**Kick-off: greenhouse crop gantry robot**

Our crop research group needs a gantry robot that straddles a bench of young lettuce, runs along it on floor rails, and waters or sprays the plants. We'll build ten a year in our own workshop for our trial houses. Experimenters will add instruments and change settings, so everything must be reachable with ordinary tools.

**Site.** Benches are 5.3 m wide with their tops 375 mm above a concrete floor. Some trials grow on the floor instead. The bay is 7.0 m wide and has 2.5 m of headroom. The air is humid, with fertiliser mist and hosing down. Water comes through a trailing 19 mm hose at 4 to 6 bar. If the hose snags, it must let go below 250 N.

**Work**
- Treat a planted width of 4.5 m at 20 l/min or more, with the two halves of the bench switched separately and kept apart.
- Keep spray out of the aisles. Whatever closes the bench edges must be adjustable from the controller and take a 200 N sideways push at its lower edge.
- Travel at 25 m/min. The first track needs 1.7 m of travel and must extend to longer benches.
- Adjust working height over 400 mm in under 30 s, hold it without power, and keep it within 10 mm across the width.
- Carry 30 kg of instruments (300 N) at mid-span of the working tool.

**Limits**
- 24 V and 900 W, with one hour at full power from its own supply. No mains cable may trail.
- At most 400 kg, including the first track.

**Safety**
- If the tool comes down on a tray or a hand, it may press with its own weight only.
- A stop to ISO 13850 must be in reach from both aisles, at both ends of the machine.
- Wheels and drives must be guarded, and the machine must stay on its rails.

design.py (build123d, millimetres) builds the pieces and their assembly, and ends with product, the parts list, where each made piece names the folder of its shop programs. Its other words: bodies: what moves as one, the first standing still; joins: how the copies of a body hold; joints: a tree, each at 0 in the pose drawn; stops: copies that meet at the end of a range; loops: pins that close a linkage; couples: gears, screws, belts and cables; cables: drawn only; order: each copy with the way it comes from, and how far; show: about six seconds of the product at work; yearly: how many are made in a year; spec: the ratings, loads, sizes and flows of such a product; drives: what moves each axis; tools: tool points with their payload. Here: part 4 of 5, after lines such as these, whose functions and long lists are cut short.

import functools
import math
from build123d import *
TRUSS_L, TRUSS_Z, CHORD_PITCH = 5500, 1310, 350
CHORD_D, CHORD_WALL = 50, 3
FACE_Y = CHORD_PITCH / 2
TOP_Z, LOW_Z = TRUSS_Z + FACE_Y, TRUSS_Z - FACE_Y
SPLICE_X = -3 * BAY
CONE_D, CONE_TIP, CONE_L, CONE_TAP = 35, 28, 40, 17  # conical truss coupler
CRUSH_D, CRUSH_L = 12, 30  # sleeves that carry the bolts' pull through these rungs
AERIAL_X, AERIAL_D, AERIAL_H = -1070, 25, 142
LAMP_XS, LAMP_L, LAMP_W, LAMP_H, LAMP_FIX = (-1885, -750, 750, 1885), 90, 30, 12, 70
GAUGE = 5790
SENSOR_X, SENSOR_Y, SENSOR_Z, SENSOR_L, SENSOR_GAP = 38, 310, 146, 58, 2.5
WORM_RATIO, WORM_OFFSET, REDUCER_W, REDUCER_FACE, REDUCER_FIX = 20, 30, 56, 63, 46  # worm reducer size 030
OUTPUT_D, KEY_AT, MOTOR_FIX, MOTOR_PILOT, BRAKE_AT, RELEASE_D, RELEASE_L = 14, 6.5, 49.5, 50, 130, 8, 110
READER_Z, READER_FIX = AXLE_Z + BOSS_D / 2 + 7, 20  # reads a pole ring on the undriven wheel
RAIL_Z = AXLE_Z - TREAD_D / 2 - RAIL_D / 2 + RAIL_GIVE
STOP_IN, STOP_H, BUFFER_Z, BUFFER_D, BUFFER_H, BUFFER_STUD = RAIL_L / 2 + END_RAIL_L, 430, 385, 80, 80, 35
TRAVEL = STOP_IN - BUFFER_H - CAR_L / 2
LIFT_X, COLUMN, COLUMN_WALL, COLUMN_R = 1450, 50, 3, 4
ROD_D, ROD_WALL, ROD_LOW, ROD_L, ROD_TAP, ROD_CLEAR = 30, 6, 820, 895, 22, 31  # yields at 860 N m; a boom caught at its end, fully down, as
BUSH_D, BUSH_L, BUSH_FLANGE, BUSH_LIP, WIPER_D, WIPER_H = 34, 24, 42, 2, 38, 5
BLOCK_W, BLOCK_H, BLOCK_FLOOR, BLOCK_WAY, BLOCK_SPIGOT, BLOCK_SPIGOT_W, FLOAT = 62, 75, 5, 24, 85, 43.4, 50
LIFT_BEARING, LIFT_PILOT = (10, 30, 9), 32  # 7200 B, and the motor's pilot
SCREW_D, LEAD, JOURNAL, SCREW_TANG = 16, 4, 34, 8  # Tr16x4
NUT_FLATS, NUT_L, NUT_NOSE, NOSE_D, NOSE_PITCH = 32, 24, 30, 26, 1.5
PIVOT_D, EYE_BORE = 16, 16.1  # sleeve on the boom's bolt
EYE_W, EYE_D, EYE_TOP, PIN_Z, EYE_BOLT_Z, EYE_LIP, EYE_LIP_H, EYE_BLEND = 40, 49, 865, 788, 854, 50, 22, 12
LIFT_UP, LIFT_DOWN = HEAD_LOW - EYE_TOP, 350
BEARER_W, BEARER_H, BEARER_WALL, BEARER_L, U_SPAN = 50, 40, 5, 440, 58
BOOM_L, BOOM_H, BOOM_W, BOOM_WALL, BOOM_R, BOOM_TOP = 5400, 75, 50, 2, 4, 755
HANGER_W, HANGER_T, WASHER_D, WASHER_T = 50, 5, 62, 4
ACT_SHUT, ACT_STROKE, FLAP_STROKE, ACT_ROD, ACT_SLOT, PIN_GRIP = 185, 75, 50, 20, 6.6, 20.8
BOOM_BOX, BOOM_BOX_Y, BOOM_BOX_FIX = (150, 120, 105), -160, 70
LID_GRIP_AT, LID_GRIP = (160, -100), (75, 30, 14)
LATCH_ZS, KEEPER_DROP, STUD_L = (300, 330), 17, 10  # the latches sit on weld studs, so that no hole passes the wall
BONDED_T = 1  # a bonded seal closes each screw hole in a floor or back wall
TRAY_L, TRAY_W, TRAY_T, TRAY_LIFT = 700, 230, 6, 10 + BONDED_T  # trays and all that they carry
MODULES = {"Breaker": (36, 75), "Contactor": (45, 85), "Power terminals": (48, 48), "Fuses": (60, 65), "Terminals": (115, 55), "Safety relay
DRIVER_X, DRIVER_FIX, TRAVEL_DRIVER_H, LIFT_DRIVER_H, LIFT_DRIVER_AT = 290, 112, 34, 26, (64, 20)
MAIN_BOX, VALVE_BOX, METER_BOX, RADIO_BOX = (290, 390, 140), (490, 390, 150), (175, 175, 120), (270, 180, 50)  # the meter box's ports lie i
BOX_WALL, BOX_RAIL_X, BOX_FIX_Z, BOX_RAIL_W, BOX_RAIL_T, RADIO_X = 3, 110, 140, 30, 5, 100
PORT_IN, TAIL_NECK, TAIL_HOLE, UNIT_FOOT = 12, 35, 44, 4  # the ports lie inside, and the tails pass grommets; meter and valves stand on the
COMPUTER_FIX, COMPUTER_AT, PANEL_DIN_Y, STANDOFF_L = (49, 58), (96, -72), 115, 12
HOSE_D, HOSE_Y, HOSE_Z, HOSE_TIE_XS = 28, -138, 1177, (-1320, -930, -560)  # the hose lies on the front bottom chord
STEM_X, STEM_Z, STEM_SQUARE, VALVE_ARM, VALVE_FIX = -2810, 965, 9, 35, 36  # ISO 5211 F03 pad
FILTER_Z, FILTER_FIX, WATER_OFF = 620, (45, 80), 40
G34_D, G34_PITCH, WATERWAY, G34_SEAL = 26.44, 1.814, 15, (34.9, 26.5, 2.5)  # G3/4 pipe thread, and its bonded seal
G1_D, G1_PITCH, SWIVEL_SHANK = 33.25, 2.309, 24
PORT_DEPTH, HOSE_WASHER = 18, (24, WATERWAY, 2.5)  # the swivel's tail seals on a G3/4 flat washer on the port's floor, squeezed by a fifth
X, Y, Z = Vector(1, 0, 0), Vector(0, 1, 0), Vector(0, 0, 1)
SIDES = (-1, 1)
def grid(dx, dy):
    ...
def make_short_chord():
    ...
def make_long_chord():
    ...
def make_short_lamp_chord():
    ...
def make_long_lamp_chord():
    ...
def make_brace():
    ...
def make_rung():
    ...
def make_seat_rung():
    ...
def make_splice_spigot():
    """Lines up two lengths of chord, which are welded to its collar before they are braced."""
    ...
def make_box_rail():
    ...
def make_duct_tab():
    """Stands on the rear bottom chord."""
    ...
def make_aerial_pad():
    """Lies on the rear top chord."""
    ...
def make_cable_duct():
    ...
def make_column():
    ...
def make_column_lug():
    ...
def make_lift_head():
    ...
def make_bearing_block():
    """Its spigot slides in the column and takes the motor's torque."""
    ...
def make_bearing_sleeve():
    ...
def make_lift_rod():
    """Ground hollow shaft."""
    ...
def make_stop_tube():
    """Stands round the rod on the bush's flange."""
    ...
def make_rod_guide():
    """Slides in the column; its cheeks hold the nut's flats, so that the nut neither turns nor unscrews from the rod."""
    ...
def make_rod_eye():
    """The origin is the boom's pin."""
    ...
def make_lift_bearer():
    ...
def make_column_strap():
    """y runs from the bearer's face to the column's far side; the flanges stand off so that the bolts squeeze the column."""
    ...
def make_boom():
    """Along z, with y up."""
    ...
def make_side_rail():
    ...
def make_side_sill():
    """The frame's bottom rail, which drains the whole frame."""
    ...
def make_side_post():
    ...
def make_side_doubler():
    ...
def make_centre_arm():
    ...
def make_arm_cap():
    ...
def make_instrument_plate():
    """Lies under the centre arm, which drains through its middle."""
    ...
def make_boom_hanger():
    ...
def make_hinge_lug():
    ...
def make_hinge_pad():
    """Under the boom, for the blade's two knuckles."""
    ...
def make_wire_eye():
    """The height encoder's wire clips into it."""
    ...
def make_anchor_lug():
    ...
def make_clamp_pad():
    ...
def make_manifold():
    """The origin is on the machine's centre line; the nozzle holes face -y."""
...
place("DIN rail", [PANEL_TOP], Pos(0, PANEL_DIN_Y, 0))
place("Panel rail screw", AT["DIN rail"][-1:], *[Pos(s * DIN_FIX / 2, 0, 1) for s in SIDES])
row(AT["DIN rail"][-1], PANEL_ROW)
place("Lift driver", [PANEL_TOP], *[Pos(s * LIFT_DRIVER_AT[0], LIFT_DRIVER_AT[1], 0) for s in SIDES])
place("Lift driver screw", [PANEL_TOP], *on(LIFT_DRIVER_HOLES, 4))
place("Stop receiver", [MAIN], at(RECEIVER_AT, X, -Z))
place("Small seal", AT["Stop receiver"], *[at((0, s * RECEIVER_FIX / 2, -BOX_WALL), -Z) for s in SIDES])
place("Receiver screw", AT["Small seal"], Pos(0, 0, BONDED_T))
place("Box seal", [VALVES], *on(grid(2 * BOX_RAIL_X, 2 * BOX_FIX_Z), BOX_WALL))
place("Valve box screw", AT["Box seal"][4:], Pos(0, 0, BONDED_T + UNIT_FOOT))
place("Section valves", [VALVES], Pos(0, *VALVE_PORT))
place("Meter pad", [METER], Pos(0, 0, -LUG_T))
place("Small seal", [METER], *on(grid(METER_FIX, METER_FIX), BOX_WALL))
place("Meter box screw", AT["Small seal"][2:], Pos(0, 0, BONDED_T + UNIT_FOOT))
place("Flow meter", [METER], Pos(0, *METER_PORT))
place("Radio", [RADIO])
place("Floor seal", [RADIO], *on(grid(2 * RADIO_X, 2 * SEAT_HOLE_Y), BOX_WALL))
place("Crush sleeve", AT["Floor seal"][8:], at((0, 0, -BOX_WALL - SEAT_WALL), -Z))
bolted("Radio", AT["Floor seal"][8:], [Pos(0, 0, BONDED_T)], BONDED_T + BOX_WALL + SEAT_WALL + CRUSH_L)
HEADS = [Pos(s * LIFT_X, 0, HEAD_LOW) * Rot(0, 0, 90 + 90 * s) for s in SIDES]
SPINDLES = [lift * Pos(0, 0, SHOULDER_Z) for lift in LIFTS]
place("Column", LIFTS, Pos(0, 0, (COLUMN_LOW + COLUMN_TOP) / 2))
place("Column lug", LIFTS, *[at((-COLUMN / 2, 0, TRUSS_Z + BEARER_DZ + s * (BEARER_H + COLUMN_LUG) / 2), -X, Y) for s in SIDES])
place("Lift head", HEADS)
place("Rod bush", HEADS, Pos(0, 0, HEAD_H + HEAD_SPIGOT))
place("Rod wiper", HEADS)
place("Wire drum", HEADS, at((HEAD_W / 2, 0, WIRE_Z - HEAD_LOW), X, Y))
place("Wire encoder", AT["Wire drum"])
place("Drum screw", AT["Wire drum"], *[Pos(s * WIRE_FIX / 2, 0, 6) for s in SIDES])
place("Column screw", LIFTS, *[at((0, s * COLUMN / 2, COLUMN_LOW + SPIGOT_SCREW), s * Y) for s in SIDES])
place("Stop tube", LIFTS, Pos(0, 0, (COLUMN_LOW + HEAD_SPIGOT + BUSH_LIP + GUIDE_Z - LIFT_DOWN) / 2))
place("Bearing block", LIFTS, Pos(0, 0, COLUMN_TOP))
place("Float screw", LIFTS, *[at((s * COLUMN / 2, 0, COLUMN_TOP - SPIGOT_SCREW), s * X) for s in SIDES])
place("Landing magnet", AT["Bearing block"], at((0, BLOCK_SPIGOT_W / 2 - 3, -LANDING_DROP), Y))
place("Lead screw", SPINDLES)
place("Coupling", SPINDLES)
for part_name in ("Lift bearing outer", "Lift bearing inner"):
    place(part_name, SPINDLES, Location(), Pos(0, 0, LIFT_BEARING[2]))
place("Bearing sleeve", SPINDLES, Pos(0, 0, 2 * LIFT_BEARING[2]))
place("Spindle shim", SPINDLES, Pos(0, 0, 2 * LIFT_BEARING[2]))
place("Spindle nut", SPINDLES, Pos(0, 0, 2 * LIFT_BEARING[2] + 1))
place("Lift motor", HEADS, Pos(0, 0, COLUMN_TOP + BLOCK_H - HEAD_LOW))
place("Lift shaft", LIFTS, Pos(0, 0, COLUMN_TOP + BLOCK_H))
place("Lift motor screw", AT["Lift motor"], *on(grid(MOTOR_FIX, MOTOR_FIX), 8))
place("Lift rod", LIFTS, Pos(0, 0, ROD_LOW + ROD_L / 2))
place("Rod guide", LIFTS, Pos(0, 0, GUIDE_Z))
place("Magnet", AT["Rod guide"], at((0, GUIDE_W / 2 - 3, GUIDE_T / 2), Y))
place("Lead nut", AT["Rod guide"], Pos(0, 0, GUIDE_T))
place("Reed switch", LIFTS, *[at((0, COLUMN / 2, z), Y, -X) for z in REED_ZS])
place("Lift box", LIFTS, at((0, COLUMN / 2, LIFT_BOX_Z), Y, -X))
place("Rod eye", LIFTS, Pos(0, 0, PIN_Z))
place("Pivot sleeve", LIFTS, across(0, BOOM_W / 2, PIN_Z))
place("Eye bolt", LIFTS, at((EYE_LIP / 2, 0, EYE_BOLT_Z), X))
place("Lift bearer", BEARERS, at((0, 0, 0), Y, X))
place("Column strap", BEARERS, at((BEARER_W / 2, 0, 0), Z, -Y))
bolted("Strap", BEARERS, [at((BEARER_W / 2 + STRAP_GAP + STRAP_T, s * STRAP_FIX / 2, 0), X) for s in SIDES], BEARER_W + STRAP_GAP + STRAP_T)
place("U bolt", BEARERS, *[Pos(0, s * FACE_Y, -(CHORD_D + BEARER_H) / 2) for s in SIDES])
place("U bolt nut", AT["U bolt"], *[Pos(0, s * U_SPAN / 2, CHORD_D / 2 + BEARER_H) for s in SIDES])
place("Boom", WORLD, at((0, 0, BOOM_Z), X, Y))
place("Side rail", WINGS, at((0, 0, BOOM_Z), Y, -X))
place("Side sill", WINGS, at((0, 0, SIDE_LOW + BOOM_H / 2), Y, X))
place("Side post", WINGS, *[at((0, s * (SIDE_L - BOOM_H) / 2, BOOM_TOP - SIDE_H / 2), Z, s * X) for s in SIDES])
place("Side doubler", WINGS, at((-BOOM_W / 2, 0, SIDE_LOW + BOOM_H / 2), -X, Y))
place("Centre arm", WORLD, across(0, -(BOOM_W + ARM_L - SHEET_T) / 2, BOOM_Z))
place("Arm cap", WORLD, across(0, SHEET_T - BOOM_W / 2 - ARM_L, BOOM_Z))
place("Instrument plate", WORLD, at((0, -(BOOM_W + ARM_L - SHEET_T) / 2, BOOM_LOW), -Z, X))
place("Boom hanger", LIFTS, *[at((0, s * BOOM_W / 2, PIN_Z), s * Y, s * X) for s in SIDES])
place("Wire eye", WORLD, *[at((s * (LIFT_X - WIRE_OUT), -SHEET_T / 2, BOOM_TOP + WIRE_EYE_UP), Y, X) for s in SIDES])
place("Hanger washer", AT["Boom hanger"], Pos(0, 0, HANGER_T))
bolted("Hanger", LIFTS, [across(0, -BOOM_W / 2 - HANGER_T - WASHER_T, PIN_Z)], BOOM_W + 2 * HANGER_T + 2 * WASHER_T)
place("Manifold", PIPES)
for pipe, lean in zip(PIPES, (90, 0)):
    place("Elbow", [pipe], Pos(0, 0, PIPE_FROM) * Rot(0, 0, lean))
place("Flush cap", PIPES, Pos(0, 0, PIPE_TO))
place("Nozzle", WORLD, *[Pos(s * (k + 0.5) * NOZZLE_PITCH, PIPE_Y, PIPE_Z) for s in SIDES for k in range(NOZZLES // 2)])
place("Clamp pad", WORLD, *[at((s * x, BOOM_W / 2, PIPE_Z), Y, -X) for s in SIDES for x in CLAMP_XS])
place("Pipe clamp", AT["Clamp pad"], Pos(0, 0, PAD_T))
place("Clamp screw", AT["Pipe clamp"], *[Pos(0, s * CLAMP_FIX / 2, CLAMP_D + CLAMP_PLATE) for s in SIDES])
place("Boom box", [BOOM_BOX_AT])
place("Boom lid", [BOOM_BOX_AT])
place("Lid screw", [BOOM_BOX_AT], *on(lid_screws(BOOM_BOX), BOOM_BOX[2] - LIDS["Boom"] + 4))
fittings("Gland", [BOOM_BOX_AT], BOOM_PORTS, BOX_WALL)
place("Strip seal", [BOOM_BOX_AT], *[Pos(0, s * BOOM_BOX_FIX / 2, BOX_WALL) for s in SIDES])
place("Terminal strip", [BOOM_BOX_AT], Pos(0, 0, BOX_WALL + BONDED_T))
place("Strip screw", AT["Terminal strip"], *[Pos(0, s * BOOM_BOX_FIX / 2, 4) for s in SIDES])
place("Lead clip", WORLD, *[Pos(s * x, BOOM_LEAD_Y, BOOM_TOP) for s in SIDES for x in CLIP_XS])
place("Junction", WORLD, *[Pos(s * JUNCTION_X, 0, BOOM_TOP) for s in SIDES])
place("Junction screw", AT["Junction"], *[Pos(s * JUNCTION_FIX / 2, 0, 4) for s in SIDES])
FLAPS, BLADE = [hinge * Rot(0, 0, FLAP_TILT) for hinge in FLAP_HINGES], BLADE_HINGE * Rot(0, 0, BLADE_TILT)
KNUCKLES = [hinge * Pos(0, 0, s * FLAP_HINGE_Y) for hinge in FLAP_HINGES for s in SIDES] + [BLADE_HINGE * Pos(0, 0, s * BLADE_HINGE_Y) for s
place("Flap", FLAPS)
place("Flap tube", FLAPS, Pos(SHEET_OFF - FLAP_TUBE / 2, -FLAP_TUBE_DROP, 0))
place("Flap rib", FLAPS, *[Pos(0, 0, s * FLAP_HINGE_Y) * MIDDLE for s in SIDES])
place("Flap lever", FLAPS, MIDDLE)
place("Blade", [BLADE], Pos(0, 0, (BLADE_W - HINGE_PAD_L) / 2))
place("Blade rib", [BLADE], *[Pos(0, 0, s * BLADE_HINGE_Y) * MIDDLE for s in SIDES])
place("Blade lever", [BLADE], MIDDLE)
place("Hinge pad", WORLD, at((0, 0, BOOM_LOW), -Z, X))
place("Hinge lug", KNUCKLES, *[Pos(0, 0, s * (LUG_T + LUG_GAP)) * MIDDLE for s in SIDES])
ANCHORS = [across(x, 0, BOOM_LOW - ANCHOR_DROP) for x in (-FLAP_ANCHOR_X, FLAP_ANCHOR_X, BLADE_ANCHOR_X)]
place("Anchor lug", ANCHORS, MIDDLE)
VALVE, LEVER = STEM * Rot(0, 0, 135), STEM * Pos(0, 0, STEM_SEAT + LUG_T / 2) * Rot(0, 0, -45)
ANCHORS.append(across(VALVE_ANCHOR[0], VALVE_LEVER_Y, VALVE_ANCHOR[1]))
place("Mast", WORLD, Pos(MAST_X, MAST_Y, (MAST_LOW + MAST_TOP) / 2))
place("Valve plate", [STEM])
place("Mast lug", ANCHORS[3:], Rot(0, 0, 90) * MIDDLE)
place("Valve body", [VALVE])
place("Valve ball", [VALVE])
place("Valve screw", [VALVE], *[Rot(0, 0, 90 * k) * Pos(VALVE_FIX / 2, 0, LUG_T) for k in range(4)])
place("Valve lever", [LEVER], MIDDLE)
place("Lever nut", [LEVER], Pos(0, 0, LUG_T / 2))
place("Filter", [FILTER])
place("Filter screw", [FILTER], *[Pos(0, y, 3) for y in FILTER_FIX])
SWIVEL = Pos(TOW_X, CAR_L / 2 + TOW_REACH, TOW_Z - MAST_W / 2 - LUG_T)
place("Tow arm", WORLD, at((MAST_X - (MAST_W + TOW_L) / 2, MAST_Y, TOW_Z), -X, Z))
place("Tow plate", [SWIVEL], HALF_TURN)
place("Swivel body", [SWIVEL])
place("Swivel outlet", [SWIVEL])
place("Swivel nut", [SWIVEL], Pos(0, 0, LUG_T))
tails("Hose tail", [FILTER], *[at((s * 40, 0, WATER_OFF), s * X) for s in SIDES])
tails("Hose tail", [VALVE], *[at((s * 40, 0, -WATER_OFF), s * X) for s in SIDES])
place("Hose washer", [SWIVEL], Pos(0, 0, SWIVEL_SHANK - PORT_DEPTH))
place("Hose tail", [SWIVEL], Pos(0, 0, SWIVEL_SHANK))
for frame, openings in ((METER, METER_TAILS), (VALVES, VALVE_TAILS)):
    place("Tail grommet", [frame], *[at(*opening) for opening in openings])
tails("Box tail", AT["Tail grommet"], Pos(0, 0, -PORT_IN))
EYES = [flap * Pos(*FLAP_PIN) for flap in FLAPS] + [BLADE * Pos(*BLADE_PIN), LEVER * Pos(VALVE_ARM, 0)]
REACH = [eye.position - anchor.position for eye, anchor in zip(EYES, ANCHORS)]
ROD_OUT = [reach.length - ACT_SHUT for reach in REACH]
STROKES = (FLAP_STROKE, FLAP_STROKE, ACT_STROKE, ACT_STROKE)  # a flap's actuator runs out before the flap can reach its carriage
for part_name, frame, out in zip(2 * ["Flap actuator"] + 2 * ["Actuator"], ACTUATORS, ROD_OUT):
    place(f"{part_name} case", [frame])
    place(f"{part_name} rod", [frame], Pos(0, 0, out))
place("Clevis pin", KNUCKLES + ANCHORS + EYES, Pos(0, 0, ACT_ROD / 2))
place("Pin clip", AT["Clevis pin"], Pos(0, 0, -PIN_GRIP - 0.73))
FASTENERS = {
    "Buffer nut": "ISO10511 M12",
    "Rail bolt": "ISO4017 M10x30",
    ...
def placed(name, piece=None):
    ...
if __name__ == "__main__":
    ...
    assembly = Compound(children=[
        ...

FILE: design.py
        *placed("Reducer worm", make_reducer_worm()),  # Reducer worm
        *placed("Travel stator", make_travel_stator()),  # Travel stator
        *placed("Travel rotor", make_travel_rotor()),  # Travel rotor
        *placed("Travel brake", make_travel_brake()),  # Travel brake
        *placed("Travel encoder", make_travel_encoder()),  # Travel encoder
        *placed("Motor screw"),  # Motor screw
        *placed("Pinion", make_pinion()),  # Pinion
        *placed("Key", make_key()),  # Key
        *placed("Pinion screw"),  # Pinion screw
        *placed("Chain", make_chain()),  # Chain
        *placed("Short chord", make_short_chord()),  # Short chord
        *placed("Long chord", make_long_chord()),  # Long chord
        *placed("Short lamp chord", make_short_lamp_chord()),  # Short lamp chord
        *placed("Long lamp chord", make_long_lamp_chord()),  # Long lamp chord
        *placed("Splice spigot", make_splice_spigot()),  # Splice spigot
        *placed("Chord socket", make_chord_socket()),  # Chord socket
        *placed("Half coupler", make_half_coupler()),  # Half coupler
        *placed("Taper pin", make_taper_pin()),  # Taper pin
        *placed("Taper nut"),  # Taper nut
        *placed("Brace", make_brace()),  # Brace
        *placed("Rung", make_rung()),  # Rung
        *placed("Seat rung", make_seat_rung()),  # Seat rung
        *placed("Box rail", make_box_rail()),  # Box rail
        *placed("Cable duct", make_cable_duct()),  # Cable duct
        *placed("Duct tab", make_duct_tab()),  # Duct tab
        *placed("Duct screw"),  # Duct screw
        *placed("Aerial pad", make_aerial_pad()),  # Aerial pad
        *placed("Aerial", make_aerial()),  # Aerial
        *placed("Hose tie", make_hose_tie()),  # Hose tie
        *placed("Lamp", lamp_body(LAMP_L, LAMP_W, LAMP_FIX, 3.8)),  # Lamp
        *placed("Lamp lens", lamp_lens(44, 18, 4, 1)),  # Lamp lens
        *placed("Lamp screw"),  # Lamp screw
        *placed("Cabinet floor", make_cabinet_floor()),  # Cabinet floor
        *placed("Cabinet wall", make_cabinet_wall()),  # Cabinet wall
        *placed("Switch wall", make_switch_wall()),  # Switch wall
        *placed("Cabinet lid", make_cabinet_lid()),  # Cabinet lid
        *placed("Lid seal", make_lid_seal()),  # Lid seal
        *placed("Lid grip", pad(*LID_GRIP, 6)),  # Lid grip
        *placed("Latch", make_latch()),  # Latch
        *placed("Latch stud", make_weld_stud()),  # Latch stud
        *placed("Keeper stud", make_weld_stud()),  # Keeper stud
        *placed("Latch nut"),  # Latch nut
        *placed("Latch keeper", make_latch_keeper()),  # Latch keeper
        *placed("Gland", gland(20, 13)),  # Gland
        *placed("Gland nut", locknut(20, 26)),  # Gland nut
        *placed("Large gland", gland(25, 17)),  # Large gland
        *placed("Large gland nut", locknut(25, 32)),  # Large gland nut
        *placed("Link plug", cable_plug(25)),  # Link plug
        *placed("Link plug nut", locknut(25, 32)),  # Link plug nut
        *placed("Power plug", cable_plug(20)),  # Power plug
        *placed("Power plug nut", locknut(20, 26)),  # Power plug nut
        *placed("Signal plug", cable_plug(20)),  # Signal plug
        *placed("Signal plug nut", locknut(20, 26)),  # Signal plug nut
        *placed("Breather", make_breather()),  # Breather
        *placed("Breather nut", locknut(20, 26)),  # Breather nut
        *placed("Charge socket", make_charge_socket()),  # Charge socket
        *placed("Socket nut", locknut(20, 26)),  # Socket nut
        *placed("Isolator", make_isolator()),  # Isolator
        *placed("Isolator handle", make_isolator_handle()),  # Isolator handle
        *placed("Tray", make_tray()),  # Tray
        *placed("Floor seal", ring(11, 6.1, BONDED_T)),  # Floor seal
        *placed("Tray spacer", ring(12, 6.4, TRAY_LIFT - BONDED_T)),  # Tray spacer
        *placed("Crush sleeve", ring(CRUSH_D, 6.4, CRUSH_L)),  # Crush sleeve
        *placed("Tray bolt"),  # Tray bolt
        *placed("Tray nut"),  # Tray nut
        *placed("Battery", make_battery()),  # Battery
        *placed("Battery screw"),  # Battery screw
        *placed("DIN rail", make_din_rail()),  # DIN rail
        *placed("DIN screw"),  # DIN screw
        *placed("Breaker", din_module("Breaker")),  # Breaker
        *placed("Contactor", din_module("Contactor")),  # Contactor
        *placed("Power terminals", din_module("Power terminals")),  # Power terminals
        *placed("Fuses", din_module("Fuses")),  # Fuses
        *placed("Terminals", din_module("Terminals")),  # Terminals
        *placed("Travel driver", driver(TRAVEL_DRIVER_H)),  # Travel driver
        *placed("Driver screw"),  # Driver screw

        *placed("Main box", make_main_box()),  # Main box
        *placed("Main lid", box_lid(MAIN_BOX, LIDS["Main"], False)),  # Main lid
        *placed("Valve box", make_valve_box()),  # Valve box
        *placed("Valve lid", box_lid(VALVE_BOX, LIDS["Valve"])),  # Valve lid
        *placed("Meter box", make_meter_box()),  # Meter box
        *placed("Meter lid", box_lid(METER_BOX, LIDS["Meter"])),  # Meter lid
        *placed("Radio box", make_radio_box()),  # Radio box
        *placed("Radio lid", box_lid(RADIO_BOX, LIDS["Radio"])),  # Radio lid
        *placed("Lid screw"),  # Lid screw
        *placed("Angle plug", make_angle_plug()),  # Angle plug
        *placed("Plug nut", locknut(20, 26)),  # Plug nut
        *placed("Panel", make_panel()),  # Panel
        *placed("Box seal", ring(10, 5.1, BONDED_T)),  # Box seal
        *placed("Panel screw"),  # Panel screw
        *placed("Standoff", ring(4.2, 3, STANDOFF_L)),  # Standoff
        *placed("IO board", make_io_board()),  # IO board
        *placed("Computer", make_computer()),  # Computer
        *placed("Board screw"),  # Board screw
        *placed("Panel rail screw"),  # Panel rail screw
        *placed("Safety relay", din_module("Safety relay")),  # Safety relay
        *placed("Lift driver", driver(LIFT_DRIVER_H)),  # Lift driver
        *placed("Lift driver screw"),  # Lift driver screw
        *placed("Stop receiver", make_receiver()),  # Stop receiver
        *placed("Small seal", ring(8, 4.1, BONDED_T)),  # Small seal
        *placed("Receiver screw"),  # Receiver screw
        *placed("Valve box screw"),  # Valve box screw
        *placed("Section valves", make_section_valves()),  # Section valves
        *placed("Meter pad", make_meter_pad()),  # Meter pad
        *placed("Meter box screw"),  # Meter box screw
        *placed("Flow meter", make_flow_meter()),  # Flow meter
        *placed("Radio", make_radio()),  # Radio
        *placed("Radio bolt"),  # Radio bolt
        *placed("Radio nut"),  # Radio nut
        *placed("Column", make_column()),  # Column
        *placed("Column lug", make_column_lug()),  # Column lug
        *placed("Lift head", make_lift_head()),  # Lift head
        *placed("Rod bush", make_rod_bush()),  # Rod bush
        *placed("Rod wiper", ring(WIPER_D, ROD_D, WIPER_H)),  # Rod wiper
        *placed("Wire drum", make_wire_drum()),  # Wire drum
        *placed("Wire encoder", make_wire_encoder()),  # Wire encoder
        *placed("Drum screw"),  # Drum screw
        *placed("Column screw"),  # Column screw
        *placed("Stop tube", make_stop_tube()),  # Stop tube
        *placed("Bearing block", make_bearing_block()),  # Bearing block
        *placed("Float screw"),  # Float screw
        *placed("Landing magnet", make_magnet()),  # Landing magnet
        *placed("Lead screw", make_lead_screw()),  # Lead screw
        *placed("Coupling", make_coupling()),  # Coupling
        *placed("Lift bearing outer", bearing_ring(LIFT_BEARING, True)),  # Lift bearing outer
        *placed("Lift bearing inner", bearing_ring(LIFT_BEARING, False)),  # Lift bearing inner
        *placed("Bearing sleeve", make_bearing_sleeve()),  # Bearing sleeve
        *placed("Spindle shim", ring(16, LIFT_BEARING[0], 1)),  # Spindle shim
        *placed("Spindle nut"),  # Spindle nut
        *placed("Lift motor", make_lift_motor()),  # Lift motor
        *placed("Lift shaft", make_lift_shaft()),  # Lift shaft
        *placed("Lift motor screw"),  # Lift motor screw
        *placed("Lift rod", make_lift_rod()),  # Lift rod
        *placed("Rod guide", make_rod_guide()),  # Rod guide
        *placed("Magnet", make_magnet()),  # Magnet
        *placed("Lead nut", make_lead_nut()),  # Lead nut
        *placed("Reed switch", make_reed_switch()),  # Reed switch
        *placed("Lift box", make_lift_box()),  # Lift box
        *placed("Rod eye", make_rod_eye()),  # Rod eye
        *placed("Pivot sleeve", ring(PIVOT_D, 12.2, BOOM_W)),  # Pivot sleeve
        *placed("Eye bolt"),  # Eye bolt
        *placed("Lift bearer", make_lift_bearer()),  # Lift bearer
        *placed("Column strap", make_column_strap()),  # Column strap
        *placed("Strap bolt"),  # Strap bolt
        *placed("Strap nut"),  # Strap nut
        *placed("U bolt", make_u_bolt()),  # U bolt
        *placed("U bolt nut"),  # U bolt nut
        *placed("Boom", make_boom()),  # Boom
        *placed("Side rail", make_side_rail()),  # Side rail
        *placed("Side sill", make_side_sill()),  # Side sill
        *placed("Side post", make_side_post()),  # Side post
        *placed("Side doubler", make_side_doubler()),  # Side doubler
        *placed("Centre arm", make_centre_arm()),  # Centre arm
        *placed("Arm cap", make_arm_cap()),  # Arm cap
        *placed("Instrument plate", make_instrument_plate()),  # Instrument plate
        *placed("Boom hanger", make_boom_hanger()),  # Boom hanger
        *placed("Wire eye", make_wire_eye()),  # Wire eye
        *placed("Hanger washer", ring(WASHER_D, 13, WASHER_T)),  # Hanger washer
        *placed("Hanger bolt"),  # Hanger bolt
        *placed("Hanger nut"),  # Hanger nut
        *placed("Manifold", make_manifold()),  # Manifold
        *placed("Elbow", make_elbow()),  # Elbow
        *placed("Flush cap", make_flush_cap()),  # Flush cap
        *placed("Nozzle", make_nozzle()),  # Nozzle
        *placed("Clamp pad", make_clamp_pad()),  # Clamp pad
        *placed("Pipe clamp", make_pipe_clamp()),  # Pipe clamp
        *placed("Clamp screw"),  # Clamp screw
        *placed("Boom box", make_boom_box()),  # Boom box
        *placed("Boom lid", box_lid(BOOM_BOX, LIDS["Boom"])),  # Boom lid
        *placed("Strip seal", ring(8, 4.3, BONDED_T)),  # Strip seal
        *placed("Terminal strip", make_terminal_strip()),  # Terminal strip
        *placed("Strip screw"),  # Strip screw
        *placed("Lead clip", make_lead_clip()),  # Lead clip
        *placed("Junction", make_junction()),  # Junction
        *placed("Junction screw"),  # Junction screw
        *placed("Flap", make_flap()),  # Flap
        *placed("Flap tube", make_flap_tube()),  # Flap tube
        *placed("Flap rib", make_flap_rib()),  # Flap rib
        *placed("Flap lever", make_flap_lever()),  # Flap lever
        *placed("Blade", make_blade()),  # Blade
        *placed("Blade rib", make_blade_rib()),  # Blade rib
        *placed("Blade lever", make_blade_lever()),  # Blade lever
        *placed("Hinge pad", make_hinge_pad()),  # Hinge pad
        *placed("Hinge lug", make_hinge_lug()),  # Hinge lug
        *placed("Anchor lug", make_anchor_lug()),  # Anchor lug
        *placed("Mast", make_mast()),  # Mast
        *placed("Tow arm", make_tow_arm()),  # Tow arm
        *placed("Tow plate", make_tow_plate()),  # Tow plate
        *placed("Swivel body", make_swivel_body()),  # Swivel body
        *placed("Swivel outlet", make_swivel_outlet()),  # Swivel outlet
        *placed("Swivel nut", locknut(G1_D, 41, 8)),  # Swivel nut
        *placed("Valve plate", make_valve_plate()),  # Valve plate
        *placed("Mast lug", make_mast_lug()),  # Mast lug
        *placed("Valve body", make_valve_body()),  # Valve body
        *placed("Valve ball", make_valve_ball()),  # Valve ball
        *placed("Valve screw"),  # Valve screw
        *placed("Valve lever", make_valve_lever()),  # Valve lever
        *placed("Lever nut"),  # Lever nut
        *placed("Filter", make_filter()),  # Filter
        *placed("Filter screw"),  # Filter screw
        *placed("Hose tail", hose_tail(0)),  # Hose tail
        *placed("Box tail", hose_tail(PORT_IN + 6)),  # Box tail
        *placed("Tail seal", ring(*G34_SEAL)),  # Tail seal
        *placed("Hose washer", ring(*HOSE_WASHER)),  # Hose washer
        *placed("Tail grommet", grommet(TAIL_HOLE, TAIL_NECK, BOX_WALL)),  # Tail grommet
        *placed("Flap actuator case", actuator_case(FLAP_STROKE)),  # Flap actuator case
        *placed("Flap actuator rod", make_actuator_rod()),  # Flap actuator rod
        *placed("Actuator case", actuator_case(ACT_STROKE)),  # Actuator case
        *placed("Actuator rod", make_actuator_rod()),  # Actuator rod
        *placed("Clevis pin", make_clevis_pin()),  # Clevis pin
        *placed("Pin clip", split_ring(12, 6, 0.7, 5.2)),  # Pin clip
    ])


# ---------------------------------------------------------------- pieces
ALU, SHEET, STEEL, STAINLESS = "aluminium 6061-T6", "aluminium 5052-H32", "mild steel S235", "stainless steel 304"
GREY, BLACK = "#5c6875 paint", "black paint"


def made(material, finish, *names):
    return {name: {"folder": name.lower().replace(" ", "_"), "material": material, "finish": finish} for name in names}


def bought(what, material, finish, grams, *threads, **more):
    return {"bought": what, "material": material, "finish": finish, "grams": grams, **({"threads": list(threads)} if threads else {}), **more}


def thread(d, pitch, start, way, length, male=False):
    return {"male": male, "d": d, "pitch": pitch, "from": list(Vector(start)), "to": list(Vector(start) + way * length)}


def g34(start, way):
    return thread(G34_D, G34_PITCH, start, way, PORT_DEPTH)


REDUCER = "worm gearbox size 030, 20:1, 12 N m, IP65"
TRAVEL_MOTOR = "brushless motor 24 V 200 W, 3000 rpm, 0.64 N m, with 1 N m spring brake, latching hand release, and 1000-line encoder with commutation tracks, IP65"
LIFT_MOTOR = "planetary gear motor 56 mm, 24 V 120 W, 20:1, 300 rpm, 3 N m, Hall encoder, IP65"
LEAD_SCREW = "lead screw Tr16x4 with 10 mm machined end, and bronze nut with M26 x 1.5 nose"
ACTUATOR = "electric linear actuator 24 V 1.5 A, 600 N, 15 mm/s, stroke {}, self-locking, with 10k feedback potentiometer and settable end switches, IP65"
SWIVEL_JOINT = "bulkhead swivel elbow G3/4, with a self-sealing breakaway coupling for 19 mm hose that parts at 200 N"
STOP_BUTTON = "emergency stop station 72 x 72, 40 mm head, 2 NC, with 4-pole M12 socket, IP65"
DRAW_WIRE = "string-pull encoder 750 mm, 24 V, 0 to 10 V out, IP65"
LATCH = "draw latch with keeper"
BALL_VALVE = "ball valve G3/4 with ISO 5211 F03 pad"
LAMP, HEADLAMP = "LED lamp 24 V 3 W, IP67", "LED lamp 24 V 6 W, IP67"
BOXES = {"Main": (MAIN_BOX, "#a9a9b0", 1500, 650), "Valve": (VALVE_BOX, "#a9a9b0", 2200, 950), "Meter": (METER_BOX, "#7d8896", 375, 140),
         "Radio": (RADIO_BOX, "#a9a9b0", 220, 260), "Boom": (BOOM_BOX, "#7d8896", 230, 90)}

PIECES = {
    **made(ALU, "aluminium", "Short chord", "Long chord", "Short lamp chord", "Long lamp chord", "Brace", "Rung", "Seat rung", "Splice spigot", "Aerial pad",
           "Truss plate", "Box rail", "Duct tab", "Leg", "Frame beam", "Beam cap", "Post", "Post bracket", "Gusset", "Frame plate", "Packer", "Lift bearer", "Mast",
           "Valve plate", "Mast lug", "Tow arm", "Tow plate", "Stop tube"),
    **made(SHEET, "aluminium", "Carriage side", "Drive side", "Carriage top", "Carriage front", "Carriage back", "Rail sweeper", "Bulkhead", "Drive cover", "Skirt",
           "Nip guard", "Top rib", "Column strap", "Cabinet floor", "Cabinet wall", "Switch wall", "Cabinet lid", "Tray", "Meter pad", "Panel"),
    **made(SHEET, GREY, "Cable duct"),
    **made(ALU, BLACK, "Column", "Column lug", "Lift head", "Bearing block", "Rod eye"),
    **made("steel C45", "zinc steel", "Wheel"),
    **made(STAINLESS, "stainless steel", "Axle", "End spacer", "Mid spacer", "Bearing sleeve", "Manifold", "Valve lever"),
    **made("hardened shaft steel", "chrome", "Lift rod"),
    **made("structural steel S355", "zinc steel", "Rail", "End rail", "Axle washer"),
    **made(STEEL, "zinc steel", "Rail foot", "Rail stop", "Stop rib", "Rail flag", "Rail spigot"),
    **made(STEEL, GREY, "Boom", "Side rail", "Side sill", "Side post", "Side doubler", "Centre arm", "Arm cap", "Instrument plate", "Boom hanger", "Wire eye", "Hinge lug", "Anchor lug", "Clamp pad",
           "Flap", "Blade", "Flap tube", "Flap rib", "Flap lever", "Blade rib", "Blade lever", "Hinge pad"),
    **made("acetal (POM)", "white plastic", "Rod guide"),
    **made("foam", "black foam", "Lid seal"),
    **made("FR4", "green", "IO board"),
    **{name: {"bought": size, "material": "stainless steel", "finish": "stainless steel"} for name, size in FASTENERS.items()},
    "Reducer washer": {"bought": "ISO7089 M6"},
    "Pin clip": {"bought": "DIN6799 6"},
    "Standoff": {"bought": "STANDOFF M3x12"},
    "Magnet": {"bought": "MAGNET 6x3"},
    "Landing magnet": {"bought": "MAGNET 6x3"},
    "Wheel bearing outer": {"bought": "BEARING 6205"},
    "Wheel bearing inner": {"bought": "BEARING 6205"},
    **{name: bought("angular contact ball bearing 7200 B, 10 x 30 x 9, for pairing back to back", "bearing steel", "steel", grams) for name, grams in (("Lift bearing outer", 20), ("Lift bearing inner", 10))},
    "Chord socket": bought("weld-on conical coupler socket for 50 x 3 truss tube", ALU, "aluminium", 180),
    "Half coupler": bought("conical truss half coupler, tapped M12", "aluminium", "aluminium", 68, thread(12, 1.75, (0, 0, 0), Z, CONE_TAP)),
    "Taper pin": bought("truss taper pin with M8 thread", "steel C45", "zinc steel", 44, thread(8, 1.25, (0, 0, -CHORD_D - 12), Z, 15, True)),
    "Plate bumper": bought("self-adhesive rubber bumper 100 x 10 x 25", "rubber EPDM", "black rubber", 28),
    "Lid grip": bought("self-adhesive grip 75 x 30 x 14", "PA6", "black plastic", 18),
    "Aerial": bought("rod aerial 2.4 GHz, 25 x 142, with M5 stud and coaxial lead, IP67", "PC", "black plastic", 70, thread(5, 0.8, (0, 0, 0), -Z, BOX_RAIL_T, True)),
    "Clevis pin": bought("clevis pin 8 x 24, grooved for an E-clip", "stainless steel", "stainless steel", 11),
    "U bolt": bought("U-bolt M8 for 50 mm tube", "stainless steel", "stainless steel", 100, *[thread(8, 1.25, (0, s * U_SPAN / 2, 80), -Z, 25, True) for s in SIDES]),
    "Hanger washer": bought("large washer 13 x 62 x 4", "zinc steel", "zinc steel", 90),
    "Spindle shim": bought("shim ring DIN 988 10 x 16 x 1", "steel", "steel", 1),
    "Tray spacer": bought("round spacer M6 x 10, plain, outside 12", "aluminium", "aluminium", 2),
    "Crush sleeve": bought("round spacer M6 x 30, plain, outside 12", "aluminium", "aluminium", 7),
    **{name: bought(f"self-centring bonded seal {size}, 1 thick, nitrile lip", "stainless steel", "stainless steel", 0.4)  # ring and lip are drawn as one
       for name, size in (("Floor seal", "M6, outside 11"), ("Box seal", "M5, outside 10"), ("Small seal", "M4, outside 8"), ("Strip seal", "M4, outside 8"))},
    "Tail seal": bought("self-centring bonded seal G3/4, 2.5 thick, nitrile lip", "stainless steel", "stainless steel", 5),  # ring and lip are drawn as one
    "Hose washer": bought("flat hose washer G3/4, 24 x 15 x 2.5", "rubber EPDM", "black rubber", 0.8),
    "Buffer": bought("cellular polyurethane crane buffer 80 x 80 with M12 stud, stroke 60", "polyurethane foam", "black rubber", 400, thread(12, 1.75, (0, 0, 0), -Z, BUFFER_STUD, True)),
    "Hose tie": bought("cable tie 5 x 300", "PA6", "black plastic", 2, flexible=True),
    "Lead clip": bought("self-adhesive saddle for 10 mm cable", "PA6", "white plastic", 2),
    "Post plug": bought("tube plug 50 x 50", "HDPE", "light grey plastic", 14),
    "Grommet": bought("rubber grommet 40 x 32 x 5", "rubber EPDM", "black rubber", 8),
    "Tail grommet": bought("rubber grommet 44 x 35 x 3", "rubber EPDM", "black rubber", 9),
    "Large gland": bought("cable gland M25 x 1.5 for 11 to 17 mm cable, IP68", "PA6", "grey plastic", 21, thread(25, 1.5, (0, 0, 0), -Z, 10, True)),
    "Breather": bought("breather and drain plug M20 x 1.5, IP66", "PA6", "grey plastic", 7, thread(20, 1.5, (0, 0, 0), -Z, 10, True)),
    **{name: bought(f"panel socket M{d} with keyed plug, {poles}, IP67", "PA6", "black plastic", grams, thread(d, 1.5, (0, 0, 0), -Z, 12, True))
       for name, d, poles, grams in (("Link plug", 25, "3 poles, 40 A", 90), ("Power plug", 20, "6 poles, 16 A", 55), ("Signal plug", 20, "19 poles, 3 A", 55))},
    **{name: bought("gland locknut M25 x 1.5", "PA6", "grey plastic", 3, thread(25, 1.5, (0, 0, 0), Z, 6)) for name in ("Large gland nut", "Link plug nut")},
    "Gland": bought("cable gland M20 x 1.5, IP68", "PA6", "grey plastic", 13, thread(20, 1.5, (0, 0, 0), -Z, 10, True)),  # with a two-hole insert where two leads share it
    **{name: bought("gland locknut M20 x 1.5", "PA6", "grey plastic", 2, thread(20, 1.5, (0, 0, 0), Z, 6))
       for name in ("Gland nut", "Socket nut", "Plug nut", "Power plug nut", "Signal plug nut", "Breather nut")},
    "Charge socket": bought("panel socket M20 with cap, 2 poles, 20 A, IP67", "PA6", "black plastic", 30, thread(20, 1.5, (0, 0, 0), -Z, 12, True)),
    "Angle plug": bought("panel socket M20 with keyed right-angle plug, 8 poles, 5 A, IP67", "PA6", "#a9a9b0 plastic", 45, thread(20, 1.5, (0, 0, 0), -Z, 12, True)),
    "Latch": bought(LATCH, "stainless steel", "stainless steel", 55),
    "Latch keeper": bought(LATCH, "stainless steel", "stainless steel", 25),
    **{name: bought("capacitor-discharge weld stud M4 x 10, ISO 13918", SHEET, "aluminium", 0.4, thread(4, 0.7, (0, 0, STUD_L), -Z, STUD_L - 1, True)) for name in ("Latch stud", "Keeper stud")},
    "Pivot sleeve": bought("spacer sleeve 16 x 12.2 x 50", "stainless steel", "stainless steel", 33),
    "Sprocket": bought("plate sprocket 06B-1, 38 teeth, bored 62 with four holes", "steel C45", "steel", 270),
    "Pole ring": bought("magnetic pole ring 62 x 96, 60 pole pairs, with four holes", "stainless steel and ferrite", "dark grey plastic", 150),
    "Ring reader": bought("magnetic read head 24 V, tracks A and B, with M12 lead, IP67", "PA6", "black plastic", 30, *[thread(4, 0.7, (s * READER_FIX / 2, 0, 0), Z, 9) for s in SIDES]),
    "Pinion": bought("hub pinion for 06B-1 chain, z 15, bored 14 with keyway and tapped M5", "steel C45", "steel", 168, thread(5, 0.8, (17, 0, -16), -X, 8)),
    "Key": bought("parallel key DIN 6885 5 x 5 x 20", "steel C45", "steel", 4),
    "Chain": bought("roller chain 06B-1, 80 pitches", "steel", "grey steel", 312),
    "Reducer case": bought(REDUCER, "aluminium", "#2f5f9e paint", 750, *[thread(6, 1, (x, y, s * REDUCER_W / 2), -s * Z, 12) for x, y in grid(REDUCER_FIX, REDUCER_FIX) for s in SIDES],
                           *[thread(5, 0.8, (-REDUCER_FACE, WORM_OFFSET + y, z), X, 8) for y, z in grid(MOTOR_FIX, MOTOR_FIX)]),
    "Reducer output": bought(REDUCER, "steel and bronze", "steel", 420),
    "Reducer worm": bought(REDUCER, "steel", "steel", 140),
    "Travel stator": bought(TRAVEL_MOTOR, "aluminium, iron and copper", BLACK, 1050),
    "Travel rotor": bought(TRAVEL_MOTOR, "steel and magnets", "steel", 450),
    "Travel brake": bought(TRAVEL_MOTOR, "steel", "zinc steel", 320),
    "Travel encoder": bought(TRAVEL_MOTOR, "PA6", "black plastic", 70),
    "Rail sensor": bought("inductive sensor M12 x 1, 24 V, flush, 4 mm range, IP67", "brass", "nickel", 30, thread(12, 1, (0, 0, 0), Z, SENSOR_L - 13, True)),
    "Sensor hub": bought("M12 sensor distributor, 24 V, four ports of two signals, with a 12-pole trunk socket, IP67", "PBT", "black plastic", 150),
    "Stop box": bought(STOP_BUTTON, "PC", "#e0a820 plastic", 130),
    "Stop collar": bought(STOP_BUTTON, "PA6", "grey plastic", 14),
    "Stop head": bought(STOP_BUTTON, "PA6", "#c81e2e plastic", 18),
    "Lamp": bought(LAMP, "aluminium", BLACK, 60),
    "Lamp lens": bought(LAMP, "PC", "white plastic", 4),
    "Headlamp": bought(HEADLAMP, "aluminium", BLACK, 110),
    "Headlamp lens": bought(HEADLAMP, "PC", "white plastic", 8),
    "Lead screw": bought(LEAD_SCREW, "steel C45", "steel", 820, thread(SCREW_D, LEAD, (0, 0, 0), -Z, SCREW_L, True), thread(10, 1, (0, 0, JOURNAL), -Z, 16, True)),
    "Lead nut": bought(LEAD_SCREW, "bronze", "bronze", 240, thread(SCREW_D, LEAD, (0, 0, -NUT_NOSE), Z, NUT_L + NUT_NOSE), thread(NOSE_D, NOSE_PITCH, (0, 0, -NUT_NOSE), Z, NUT_NOSE - 8, True)),
    "Coupling": bought("sleeve coupling 24 x 32 for an 8 and a 10 mm shaft with flats", "steel", "steel", 90),
    "Lift motor": bought(LIFT_MOTOR, "steel and aluminium", BLACK, 1900),
    "Lift shaft": bought(LIFT_MOTOR, "steel", "steel", 220),
    "Rod bush": bought("flanged plain bush 30 x 34 x 26, flange 42, plastic", "filled PA6", "dark grey plastic", 9),
    "Rod wiper": bought("rod wiper 30 x 38 x 5", "rubber NBR", "black rubber", 3),
    "Reed switch": bought("reed limit switch 24 V, self-adhesive, sealed to IP67", "PA6", "black plastic", 8),
    "Lift box": bought("junction box 46 x 54 x 34 with glands and 12 terminals, on an adhesive pad, IP66", "PC", "black plastic", 70),
    "Wire drum": bought(DRAW_WIRE, "aluminium", "#b9a877 paint", 180),
    "Wire encoder": bought(DRAW_WIRE, "aluminium", BLACK, 110),
    **{f"{name} case": bought(ACTUATOR.format(stroke), "aluminium", "#8f9aa0 paint", 900) for name, stroke in (("Flap actuator", FLAP_STROKE), ("Actuator", ACT_STROKE))},
    **{f"{name} rod": bought(ACTUATOR.format(stroke), "stainless steel", "stainless steel", 200) for name, stroke in (("Flap actuator", FLAP_STROKE), ("Actuator", ACT_STROKE))},
    "Junction": bought("in-line cable junction, 5 poles, IP67", "PA6", "#7d8896 plastic", 80),
    "Hose tail": bought("hose tail G3/4 for 19 mm hose, with ferrule", "stainless steel", "stainless steel", 140, thread(G34_D, G34_PITCH, (0, 0, 0), -Z, 16, True)),
    "Box tail": bought("long-necked hose tail G3/4 for 19 mm hose, with ferrule", "stainless steel", "stainless steel", 250, thread(G34_D, G34_PITCH, (0, 0, 0), -Z, 16, True)),
    "Swivel body": bought(SWIVEL_JOINT, "stainless steel", "stainless steel", 300, g34((0, 0, SWIVEL_SHANK), -Z), thread(G1_D, G1_PITCH, (0, 0, SWIVEL_SHANK), -Z, SWIVEL_SHANK - 2, True)),
    "Swivel outlet": bought(SWIVEL_JOINT, "stainless steel", "stainless steel", 900),
    "Swivel nut": bought("pipe locknut G1", "stainless steel", "stainless steel", 38, thread(G1_D, G1_PITCH, (0, 0, 0), Z, 8)),
    "Nozzle": bought("clamp-on nozzle body for 25 mm tube, with anti-drip valve and flat fan tip, 1.2 l/min at 3 bar", "PP", "black plastic", 55),
    "Pipe clamp": bought("pipe clamp DIN 3015-1, group 3, for 25 mm tube, with cover plate", "PP", "black plastic", 55),
    "Flush cap": bought("end cap with clamp ring for 25 mm tube", "PP", "black plastic", 20),
    "Elbow": bought("elbow with clamp ring, 25 mm tube to 19 mm hose", "PP", "black plastic", 60),
    "Filter": bought("water filter 150 mesh with gauge and regulator 1 to 6 bar, set to 3.5, G3/4", "PP", "black plastic", 750, *[g34((s * 40, 0, WATER_OFF), -s * X) for s in SIDES]),
    "Valve body": bought(BALL_VALVE, "stainless steel", "stainless steel", 560, *[g34((s * 40, 0, -WATER_OFF), -s * X) for s in SIDES],
                         *[thread(5, 0.8, (X * VALVE_FIX / 2).rotate(Axis.Z, 90 * k), -Z, 8) for k in range(4)]),
    "Valve ball": bought(BALL_VALVE, "stainless steel", "stainless steel", 120, thread(8, 1.25, (0, 0, STEM_SEAT + 18), -Z, 12, True)),
    "Flow meter": bought("flow meter G3/4 with pressure switch and base plate, 24 V", "PA6", "black plastic", 480, *[g34((s * METER_HALF, 0, 0), -s * X) for s in SIDES]),
    "Section valves": bought("two-section solenoid valve manifold G3/4 with feet, 24 V, 2 x 8 W", "PA6-GF30", "black plastic", 1450, *[g34((s * VALVES_HALF, 0, 0), -s * X) for s in SIDES],
                             g34((0, 0, -VALVES_STEM), Z)),
    **{f"{name} box": bought("enclosure {} x {} x {}, IP66".format(*size), "PC", f"{colour} plastic", grams,
                             *[thread(4, 0.7, (x, y, size[2] - LIDS[name]), -Z, 10) for x, y in lid_screws(size) if name != "Main"]) for name, (size, colour, grams, _) in BOXES.items()},
    **{f"{name} lid": bought("gasketed lid {} x {}".format(*size) + ", with four clamp catches" * (name == "Main"), "PC", "clear" if name == "Radio" else f"{colour} plastic", grams)
       for name, (size, colour, _, grams) in BOXES.items()},
    "Radio": bought("radio modem 2.4 GHz, 24 V 3 W, on an adhesive pad", "aluminium", "aluminium", 200),
    "Stop receiver": bought("radio stop receiver 24 V, two safety contacts and a start contact, IP65", "PC", "#e0a820 plastic", 420, *[thread(4, 0.7, (0, s * RECEIVER_FIX / 2, 0), Z, 10) for s in SIDES]),
    "Battery": bought("LiFePO4 battery 24 V 25 Ah with feet, protection circuit and thermistor", "ABS", "black plastic", 6500),
    "DIN rail": bought("DIN rail 35 x 7.5, 190 long", "zinc steel", "zinc steel", 60),
    "Breaker": bought("DC circuit breaker, 2 poles, 40 A, with DIN rail clip", "PA6", "white plastic", 240),
    "Isolator": bought("DC main switch 80 A, for a 22 mm hole", "PA6", "black plastic", 260, thread(22, 1.5, (0, 0, 12), -Z, 12, True)),
    "Isolator handle": bought("padlockable handle with gasketed plate, for a 22 mm main switch, IP66", "PA6", "#c81e2e plastic", 60, thread(22, 1.5, (0, 0, 0), Z, 14)),
    "Contactor": bought("safety contactor 24 V DC coil, 40 A, 200 A making, with mirror contact and DIN rail clip", "PA6", "grey plastic", 480),
    "Power terminals": bought("three distribution blocks 16 wide, 80 A, with DIN rail clip", "PA6", "#c9772b plastic", 150),
    "Fuses": bought("five blade fuse holders 12 wide, 30 A, with fuses of 25, 15, 10, 4 and 20 A and DIN rail clip", "PA6", "black plastic", 112),
    "Terminals": bought("22 two-level plug-in terminals 5.2 wide, 44 ways, 24 A, with coded plugs and DIN rail clip", "PA6", "#c9772b plastic", 280),
    "Safety relay": bought("safety relay 24 V, two channels, three 6 A contacts, feedback loop, manual reset, with DIN rail clip", "PA6", "#e0a820 plastic", 250),
    "Travel driver": bought("brushless motor driver 24 V, 15 A, 30 A peak, CAN, with brake output, two encoder inputs, and forward and reverse limit inputs", "aluminium", BLACK, 320),
    "Lift driver": bought("DC motor driver 24 V, 10 A, 20 A peak, CAN, with encoder and limit inputs", "aluminium", BLACK, 250),
    "Computer": bought("single-board computer 5 V 6 W with CAN", "FR4", "#1f6b3a plastic", 70),
    "Terminal strip": bought("terminal strip, 12 ways at 5 mm, 10 A", "PA6", "white plastic", 30),
}

# ---------------------------------------------------------------- bodies and joins
def copies(*names):
    return [f"{name}-{k + 1}" for name in names for k in range(len(AT[name]))]


def share(k, parts, *names):
    """The k-th of so many equal shares of each piece's copies."""
    return [copy for name in names for copy in copies(name)[k * len(AT[name]) // parts:(k + 1) * len(AT[name]) // parts]]


def spot_of(copy):
    name, _, number = copy.rpartition("-")
    return AT[name][int(number) - 1]


def point(frame, *local):
    return (frame * Pos(*local)).position


def way_of(frame, local=Z):
    return point(frame, *local) - frame.position


def join(kind, name, others, count=1):
    """Joins each copy to the nearest copies of the other pieces."""
    return [[copy, other, kind] for copy in copies(name)
            for other in sorted(copies(*others.split(", ")), key=lambda c: (spot_of(c).position - spot_of(copy).position).length)[:count]]


def chord_at(x, corner):
    name = ("Short" if x < SPLICE_X else "Long") + " lamp" * (corner == FRONT_TOP) + " chord"
    return min(copies(name), key=lambda c: (spot_of(c).position - Vector(x, *corner)).length)


HANDS = ("left", "right")
WHEEL_NAMES = [f"{hand} {end} wheel" for hand in HANDS for end in ("front", "rear")]
SWINGS = ("left flap", "right flap", "blade", "inlet valve")
PINS = len(KNUCKLES)
ROD_PIECES = ("Lift rod", "Rod guide", "Magnet", "Lead nut", "Rod eye", "Eye bolt")
RAIL_PIECES = ("Rail", "End rail", "Rail spigot", "Rail foot", "Rail bolt", "Rail nut", "Rail stop", "Stop rib", "Rail flag", "Buffer", "Buffer nut")
CASES, RODS, WALL_COPIES = copies("Flap actuator case", "Actuator case"), copies("Flap actuator rod", "Actuator rod"), copies("Switch wall", "Cabinet wall")
PLAIN_RAIL_FEET, END_RAIL_FEET = copies("Rail foot")[:PLAIN_FEET], copies("Rail foot")[PLAIN_FEET:]


def pins(*numbers):
    return [f"{name}-{k + 1}" for k in numbers for name in ("Clevis pin", "Pin clip")]


MOVING = {
    **{name: share(k, 4, "Wheel", "Wheel bearing outer", "Sprocket screw") + share(k // 2, 2, ("Pole ring", "Sprocket")[k % 2]) for k, name in enumerate(WHEEL_NAMES)},
    **{f"{hand} pinion": share(k, 2, "Reducer output", "Pinion", "Key", "Pinion screw") for k, hand in enumerate(HANDS)},
    **{f"{hand} rotor": share(k, 2, "Travel rotor", "Reducer worm") for k, hand in enumerate(HANDS)},
    **{f"{hand} block": share(k, 2, "Bearing block", "Landing magnet", "Lift bearing outer", "Bearing sleeve", "Lift motor", "Lift motor screw") for k, hand in enumerate(HANDS)},
    **{f"{hand} screw": share(k, 2, "Lead screw", "Coupling", "Lift shaft", "Lift bearing inner", "Spindle shim", "Spindle nut") for k, hand in enumerate(HANDS)},
    "boom": share(0, 2, *ROD_PIECES) + pins(*range(PINS + 3)) + copies("Gland")[TRUSS_GLANDS:] + copies("Gland nut")[TRUSS_GLANDS:] + copies("Lid screw")[-4:] + copies(
        "Boom", "Side rail", "Side sill", "Side post", "Side doubler", "Centre arm", "Arm cap", "Boom hanger", "Wire eye", "Instrument plate", "Pivot sleeve", "Hanger washer", "Hanger bolt", "Hanger nut", "Manifold", "Elbow", "Flush cap", "Nozzle",
        "Clamp pad", "Pipe clamp", "Clamp screw", "Boom box", "Boom lid", "Strip seal", "Terminal strip", "Strip screw", "Lead clip", "Junction", "Junction screw", "Hinge pad", "Hinge lug", "Anchor lug"),
    "right rod": share(1, 2, *ROD_PIECES),
    **{f"{hand} flap": share(k, 2, "Flap", "Flap tube", "Flap rib", "Flap lever") + pins(PINS + 4 + k) for k, hand in enumerate(HANDS)},
    "blade": copies("Blade", "Blade rib", "Blade lever") + pins(PINS + 6),
    "inlet valve": copies("Valve ball", "Valve lever", "Lever nut") + pins(PINS + 7),
    **{f"{name} actuator": [case] for name, case in zip(SWINGS, CASES)},
    **{f"{name} rod": [rod] for name, rod in zip(SWINGS, RODS)},
    "hose swivel": copies("Swivel outlet"),
}
ELSEWHERE = set(copies(*RAIL_PIECES)).union(*MOVING.values())
BODIES = {"rails": copies(*RAIL_PIECES), "gantry": [copy for copy in copies(*AT) if copy not in ELSEWHERE], **MOVING}

# Aluminium is TIG welded with 5356 rod, steel MIG welded. Machine screws in tapped holes are set with medium threadlocker.
JOINS = [
    *[[copy, chord_at(x, corner), "weld"] for copy, x, *corners in WEB for corner in corners],
    *[[copy, chord_at(0, (math.copysign(FACE_Y, spot_of(copy).position.Y), z)), "weld"] for copy in copies("Box rail") for z in (LOW_Z, TOP_Z)],
    *[[copy, chord_at(spot_of(copy).position.X, (FACE_Y, LOW_Z)), "weld"] for copy in copies("Duct tab")],
    *[[copy, chord_at(SPLICE_X + s, corner), "weld"] for copy, corner in zip(copies("Splice spigot"), CORNERS) for s in SIDES],
    *[[copy, chord_at(s * TRUSS_L, corner), "weld"] for k, s in enumerate(SIDES) for copy, corner in zip(share(k, 2, "Chord socket"), CORNERS)],
    ["Aerial pad-1", chord_at(AERIAL_X, (FACE_Y, TOP_Z)), "weld"],
    *join("weld", "Rail foot", "Rail")[:PLAIN_FEET], *join("weld", "Rail foot", "End rail")[PLAIN_FEET:],
    *join("weld", "Rail stop", "End rail"), *join("weld", "Rail flag", "End rail"), *join("weld", "Stop rib", "Rail stop"),
    *[j for name in ("Carriage top", "Carriage front", "Rail sweeper", "Bulkhead", "Carriage back", "Top rib") for j in join("weld", name, "Drive side, Carriage side", 2)],
    *join("weld", "Top rib", "Carriage top"), *join("weld", "Nip guard", "Rail sweeper, Carriage front", 2),
    *[j for name in ("Carriage front", "Carriage back", "Leg") for j in join("weld", name, "Carriage top")],
    *[j for name in ("Leg", "Beam cap", "Post", "Gusset") for j in join("weld", name, "Frame beam")],
    *join("weld", "Gusset", "Post"), *join("weld", "Post bracket", "Post"), *join("weld", "Post bracket", "Frame plate"),
    *join("weld", "Mast", "Carriage back"), *join("weld", "Valve plate", "Mast"), *join("weld", "Mast lug", "Mast"), *join("weld", "Column lug", "Column"),
    *join("weld", "Tow arm", "Mast"), *join("weld", "Tow arm", "Carriage back"), *join("weld", "Tow plate", "Tow arm"),
    *join("weld", "Switch wall", "Cabinet floor"), *join("weld", "Cabinet wall", "Cabinet floor"), [*WALL_COPIES[:2], "weld"], [*WALL_COPIES[2:], "weld"], ["Meter pad-1", WALL_COPIES[1], "weld"],
    *[[copy, wall, "weld"] for k, wall in enumerate(WALL_COPIES) for copy in share(k, len(WALLS), "Latch stud")], *join("weld", "Keeper stud", "Cabinet lid"),
    *[j for name in ("Centre arm", "Side rail", "Boom hanger", "Wire eye", "Hinge pad", "Anchor lug", "Clamp pad") for j in join("weld", name, "Boom")],
    *join("weld", "Hinge lug", "Side sill, Hinge pad"), *join("weld", "Side post", "Side rail, Side sill", 2), *join("weld", "Side doubler", "Side sill"), *join("weld", "Arm cap", "Centre arm"), *join("weld", "Instrument plate", "Centre arm"),
    *join("weld", "Flap tube", "Flap"), *join("weld", "Flap rib", "Flap, Flap tube", 2), *join("weld", "Flap lever", "Flap tube"), *join("weld", "Blade rib", "Blade"), *join("weld", "Blade lever", "Blade"),
    *join("press", "Wheel bearing outer", "Wheel"), *join("press", "Rod bush", "Lift head"), *join("press", "Rod wiper", "Lift head"),
    *join("press", "Standoff", "Panel"), *join("press", "Post plug", "Post"), *join("press", "Packer stud", "Drive side"), *join("press", "Frame dowel", "Truss plate"),
    *join("snap", "Pin clip", "Clevis pin"), *join("rests", "Stop tube", "Rod bush"),
    *join("glue", "Lamp lens", "Lamp"), *join("glue", "Headlamp lens", "Headlamp"), *join("glue", "Lift box", "Column"), *join("glue", "Plate bumper", "Truss plate"), *join("glue", "Lid grip", "Cabinet lid"),
    *join("glue", "Lid seal", "Cabinet lid"), *join("glue", "Reed switch", "Column"), *join("glue", "Radio", "Radio box"), *join("glue", "Lead clip", "Boom"),
    *join("glue", "Landing magnet", "Bearing block"),
    *[[copy, chord_at(x, CORNERS[0]), "tie"] for copy, x in zip(copies("Hose tie"), HOSE_TIE_XS)],
    ["Main lid-1", "Main box-1", "clamp"],
    *[[copy, f"Manifold-{k + 1}", "clamp"] for k in (0, 1) for copy in share(k, 2, "Nozzle", "Pipe clamp", "Elbow", "Flush cap")],
    *[j for name in MODULES for j in join("clamp", name, "DIN rail")],
]


# ---------------------------------------------------------------- axes
def joint(name, kind, carrier, moves, where, axis, span=None, **more):
    return {"name": name, "type": kind, "on": carrier, "moves": moves, "at": list(where), "axis": list(axis), **({"range": span} if span else {}), **more}


SWING_FRAMES = [*FLAPS, BLADE, LEVER]
SWING_RANGES = [[-23, 10], [-23, 10], [-33, 0], [0, 90]]  # the actuators' end switches are set to these; a flap stays 24 off its carriage
SWING_CARRIERS = ["boom", "boom", "boom", "gantry"]
SWING_LEVERS = [(59, 74), (59, 74), (87, 108), (24.5, 35)]  # shortest and longest over the range
SWING_DRIVES = [(round(0.6 * short, 1), round(math.degrees(15 / long), 1)) for short, long in SWING_LEVERS]  # from 600 N and 15 mm/s: N m, degrees a second

JOINTS = [
    joint("travel", "slide", "rails", "gantry", (GAUGE / 2, 0, RAIL_Z), Y, [-TRAVEL, TRAVEL], lifts_off=True),
    *[joint(name, "hinge", "gantry", name, frame.position, -X) for name, frame in zip(WHEEL_NAMES, WHEELS)],
    *[joint(f"{hand} pinion", "hinge", "gantry", f"{hand} pinion", frame.position, -X) for hand, frame in zip(HANDS, REDUCERS)],
    *[joint(f"{hand} rotor", "hinge", "gantry", f"{hand} rotor", frame.position, Y) for hand, frame in zip(HANDS, MOTORS)],
    *[joint(f"{hand} float", "slide", "gantry", f"{hand} block", frame.position, Z, [0, FLOAT]) for hand, frame in zip(HANDS, SPINDLES)],
    # Both lifts carry the boom alike, and the controller keeps them level
    *[joint(f"{hand} lift", "slide", f"{hand} block", carried, frame.position, Z, [-LIFT_DOWN, LIFT_UP], after={"left float": 0, "right float": 0})
      for hand, carried, frame in zip(HANDS, ("boom", "right rod"), HEADS)],
    *[joint(f"{hand} screw", "hinge", f"{hand} block", f"{hand} screw", frame.position, Z) for hand, frame in zip(HANDS, SPINDLES)],
    joint("hose swivel", "hinge", "gantry", "hose swivel", SWIVEL.position, Z),
    *[joint(name, "hinge", carrier, name, frame.position, way_of(frame), span) for name, carrier, frame, span in zip(SWINGS, SWING_CARRIERS, SWING_FRAMES, SWING_RANGES)],
    *[joint(f"{name} actuator", "hinge", carrier, f"{name} actuator", anchor.position, Y) for name, carrier, anchor in zip(SWINGS, SWING_CARRIERS, ANCHORS)],
    *[joint(f"{name} rod", "slide", f"{name} actuator", f"{name} rod", anchor.position, reach.normalized(), [-out, stroke - out])
      for name, anchor, reach, out, stroke in zip(SWINGS, ANCHORS, REACH, ROD_OUT, STROKES)],
]
LOOPS = [
    {"between": ["right rod", "boom"], "at": [LIFT_X, 0, PIN_Z], "axis": [0, 1, 0]},
    *[{"between": [f"{name} rod", name], "at": list(eye.position), "axis": [0, 1, 0]} for name, eye in zip(SWINGS, EYES)],
]
COUPLES = [
    *[{"follows": name, "drive": "travel", "between": [f"Wheel-{k + 1}", f"Rail-{k // 2 + 1}"], "friction": True} for k, name in enumerate(WHEEL_NAMES)],
    *[{"follows": f"{hand} pinion", "drive": f"{hand} rear wheel", "between": share(k, 2, "Pinion", "Sprocket"), "belt": f"Chain-{k + 1}"} for k, hand in enumerate(HANDS)],
    *[{"follows": f"{hand} rotor", "drive": f"{hand} pinion", "ratio": WORM_RATIO, "between": share(k, 2, "Reducer worm", "Reducer output"), "unit": True} for k, hand in enumerate(HANDS)],
    *[{"follows": f"{hand} screw", "drive": f"{hand} lift", "ratio": -360 / LEAD, "between": share(k, 2, "Lead screw", "Lead nut"), "unit": True} for k, hand in enumerate(HANDS)],
]
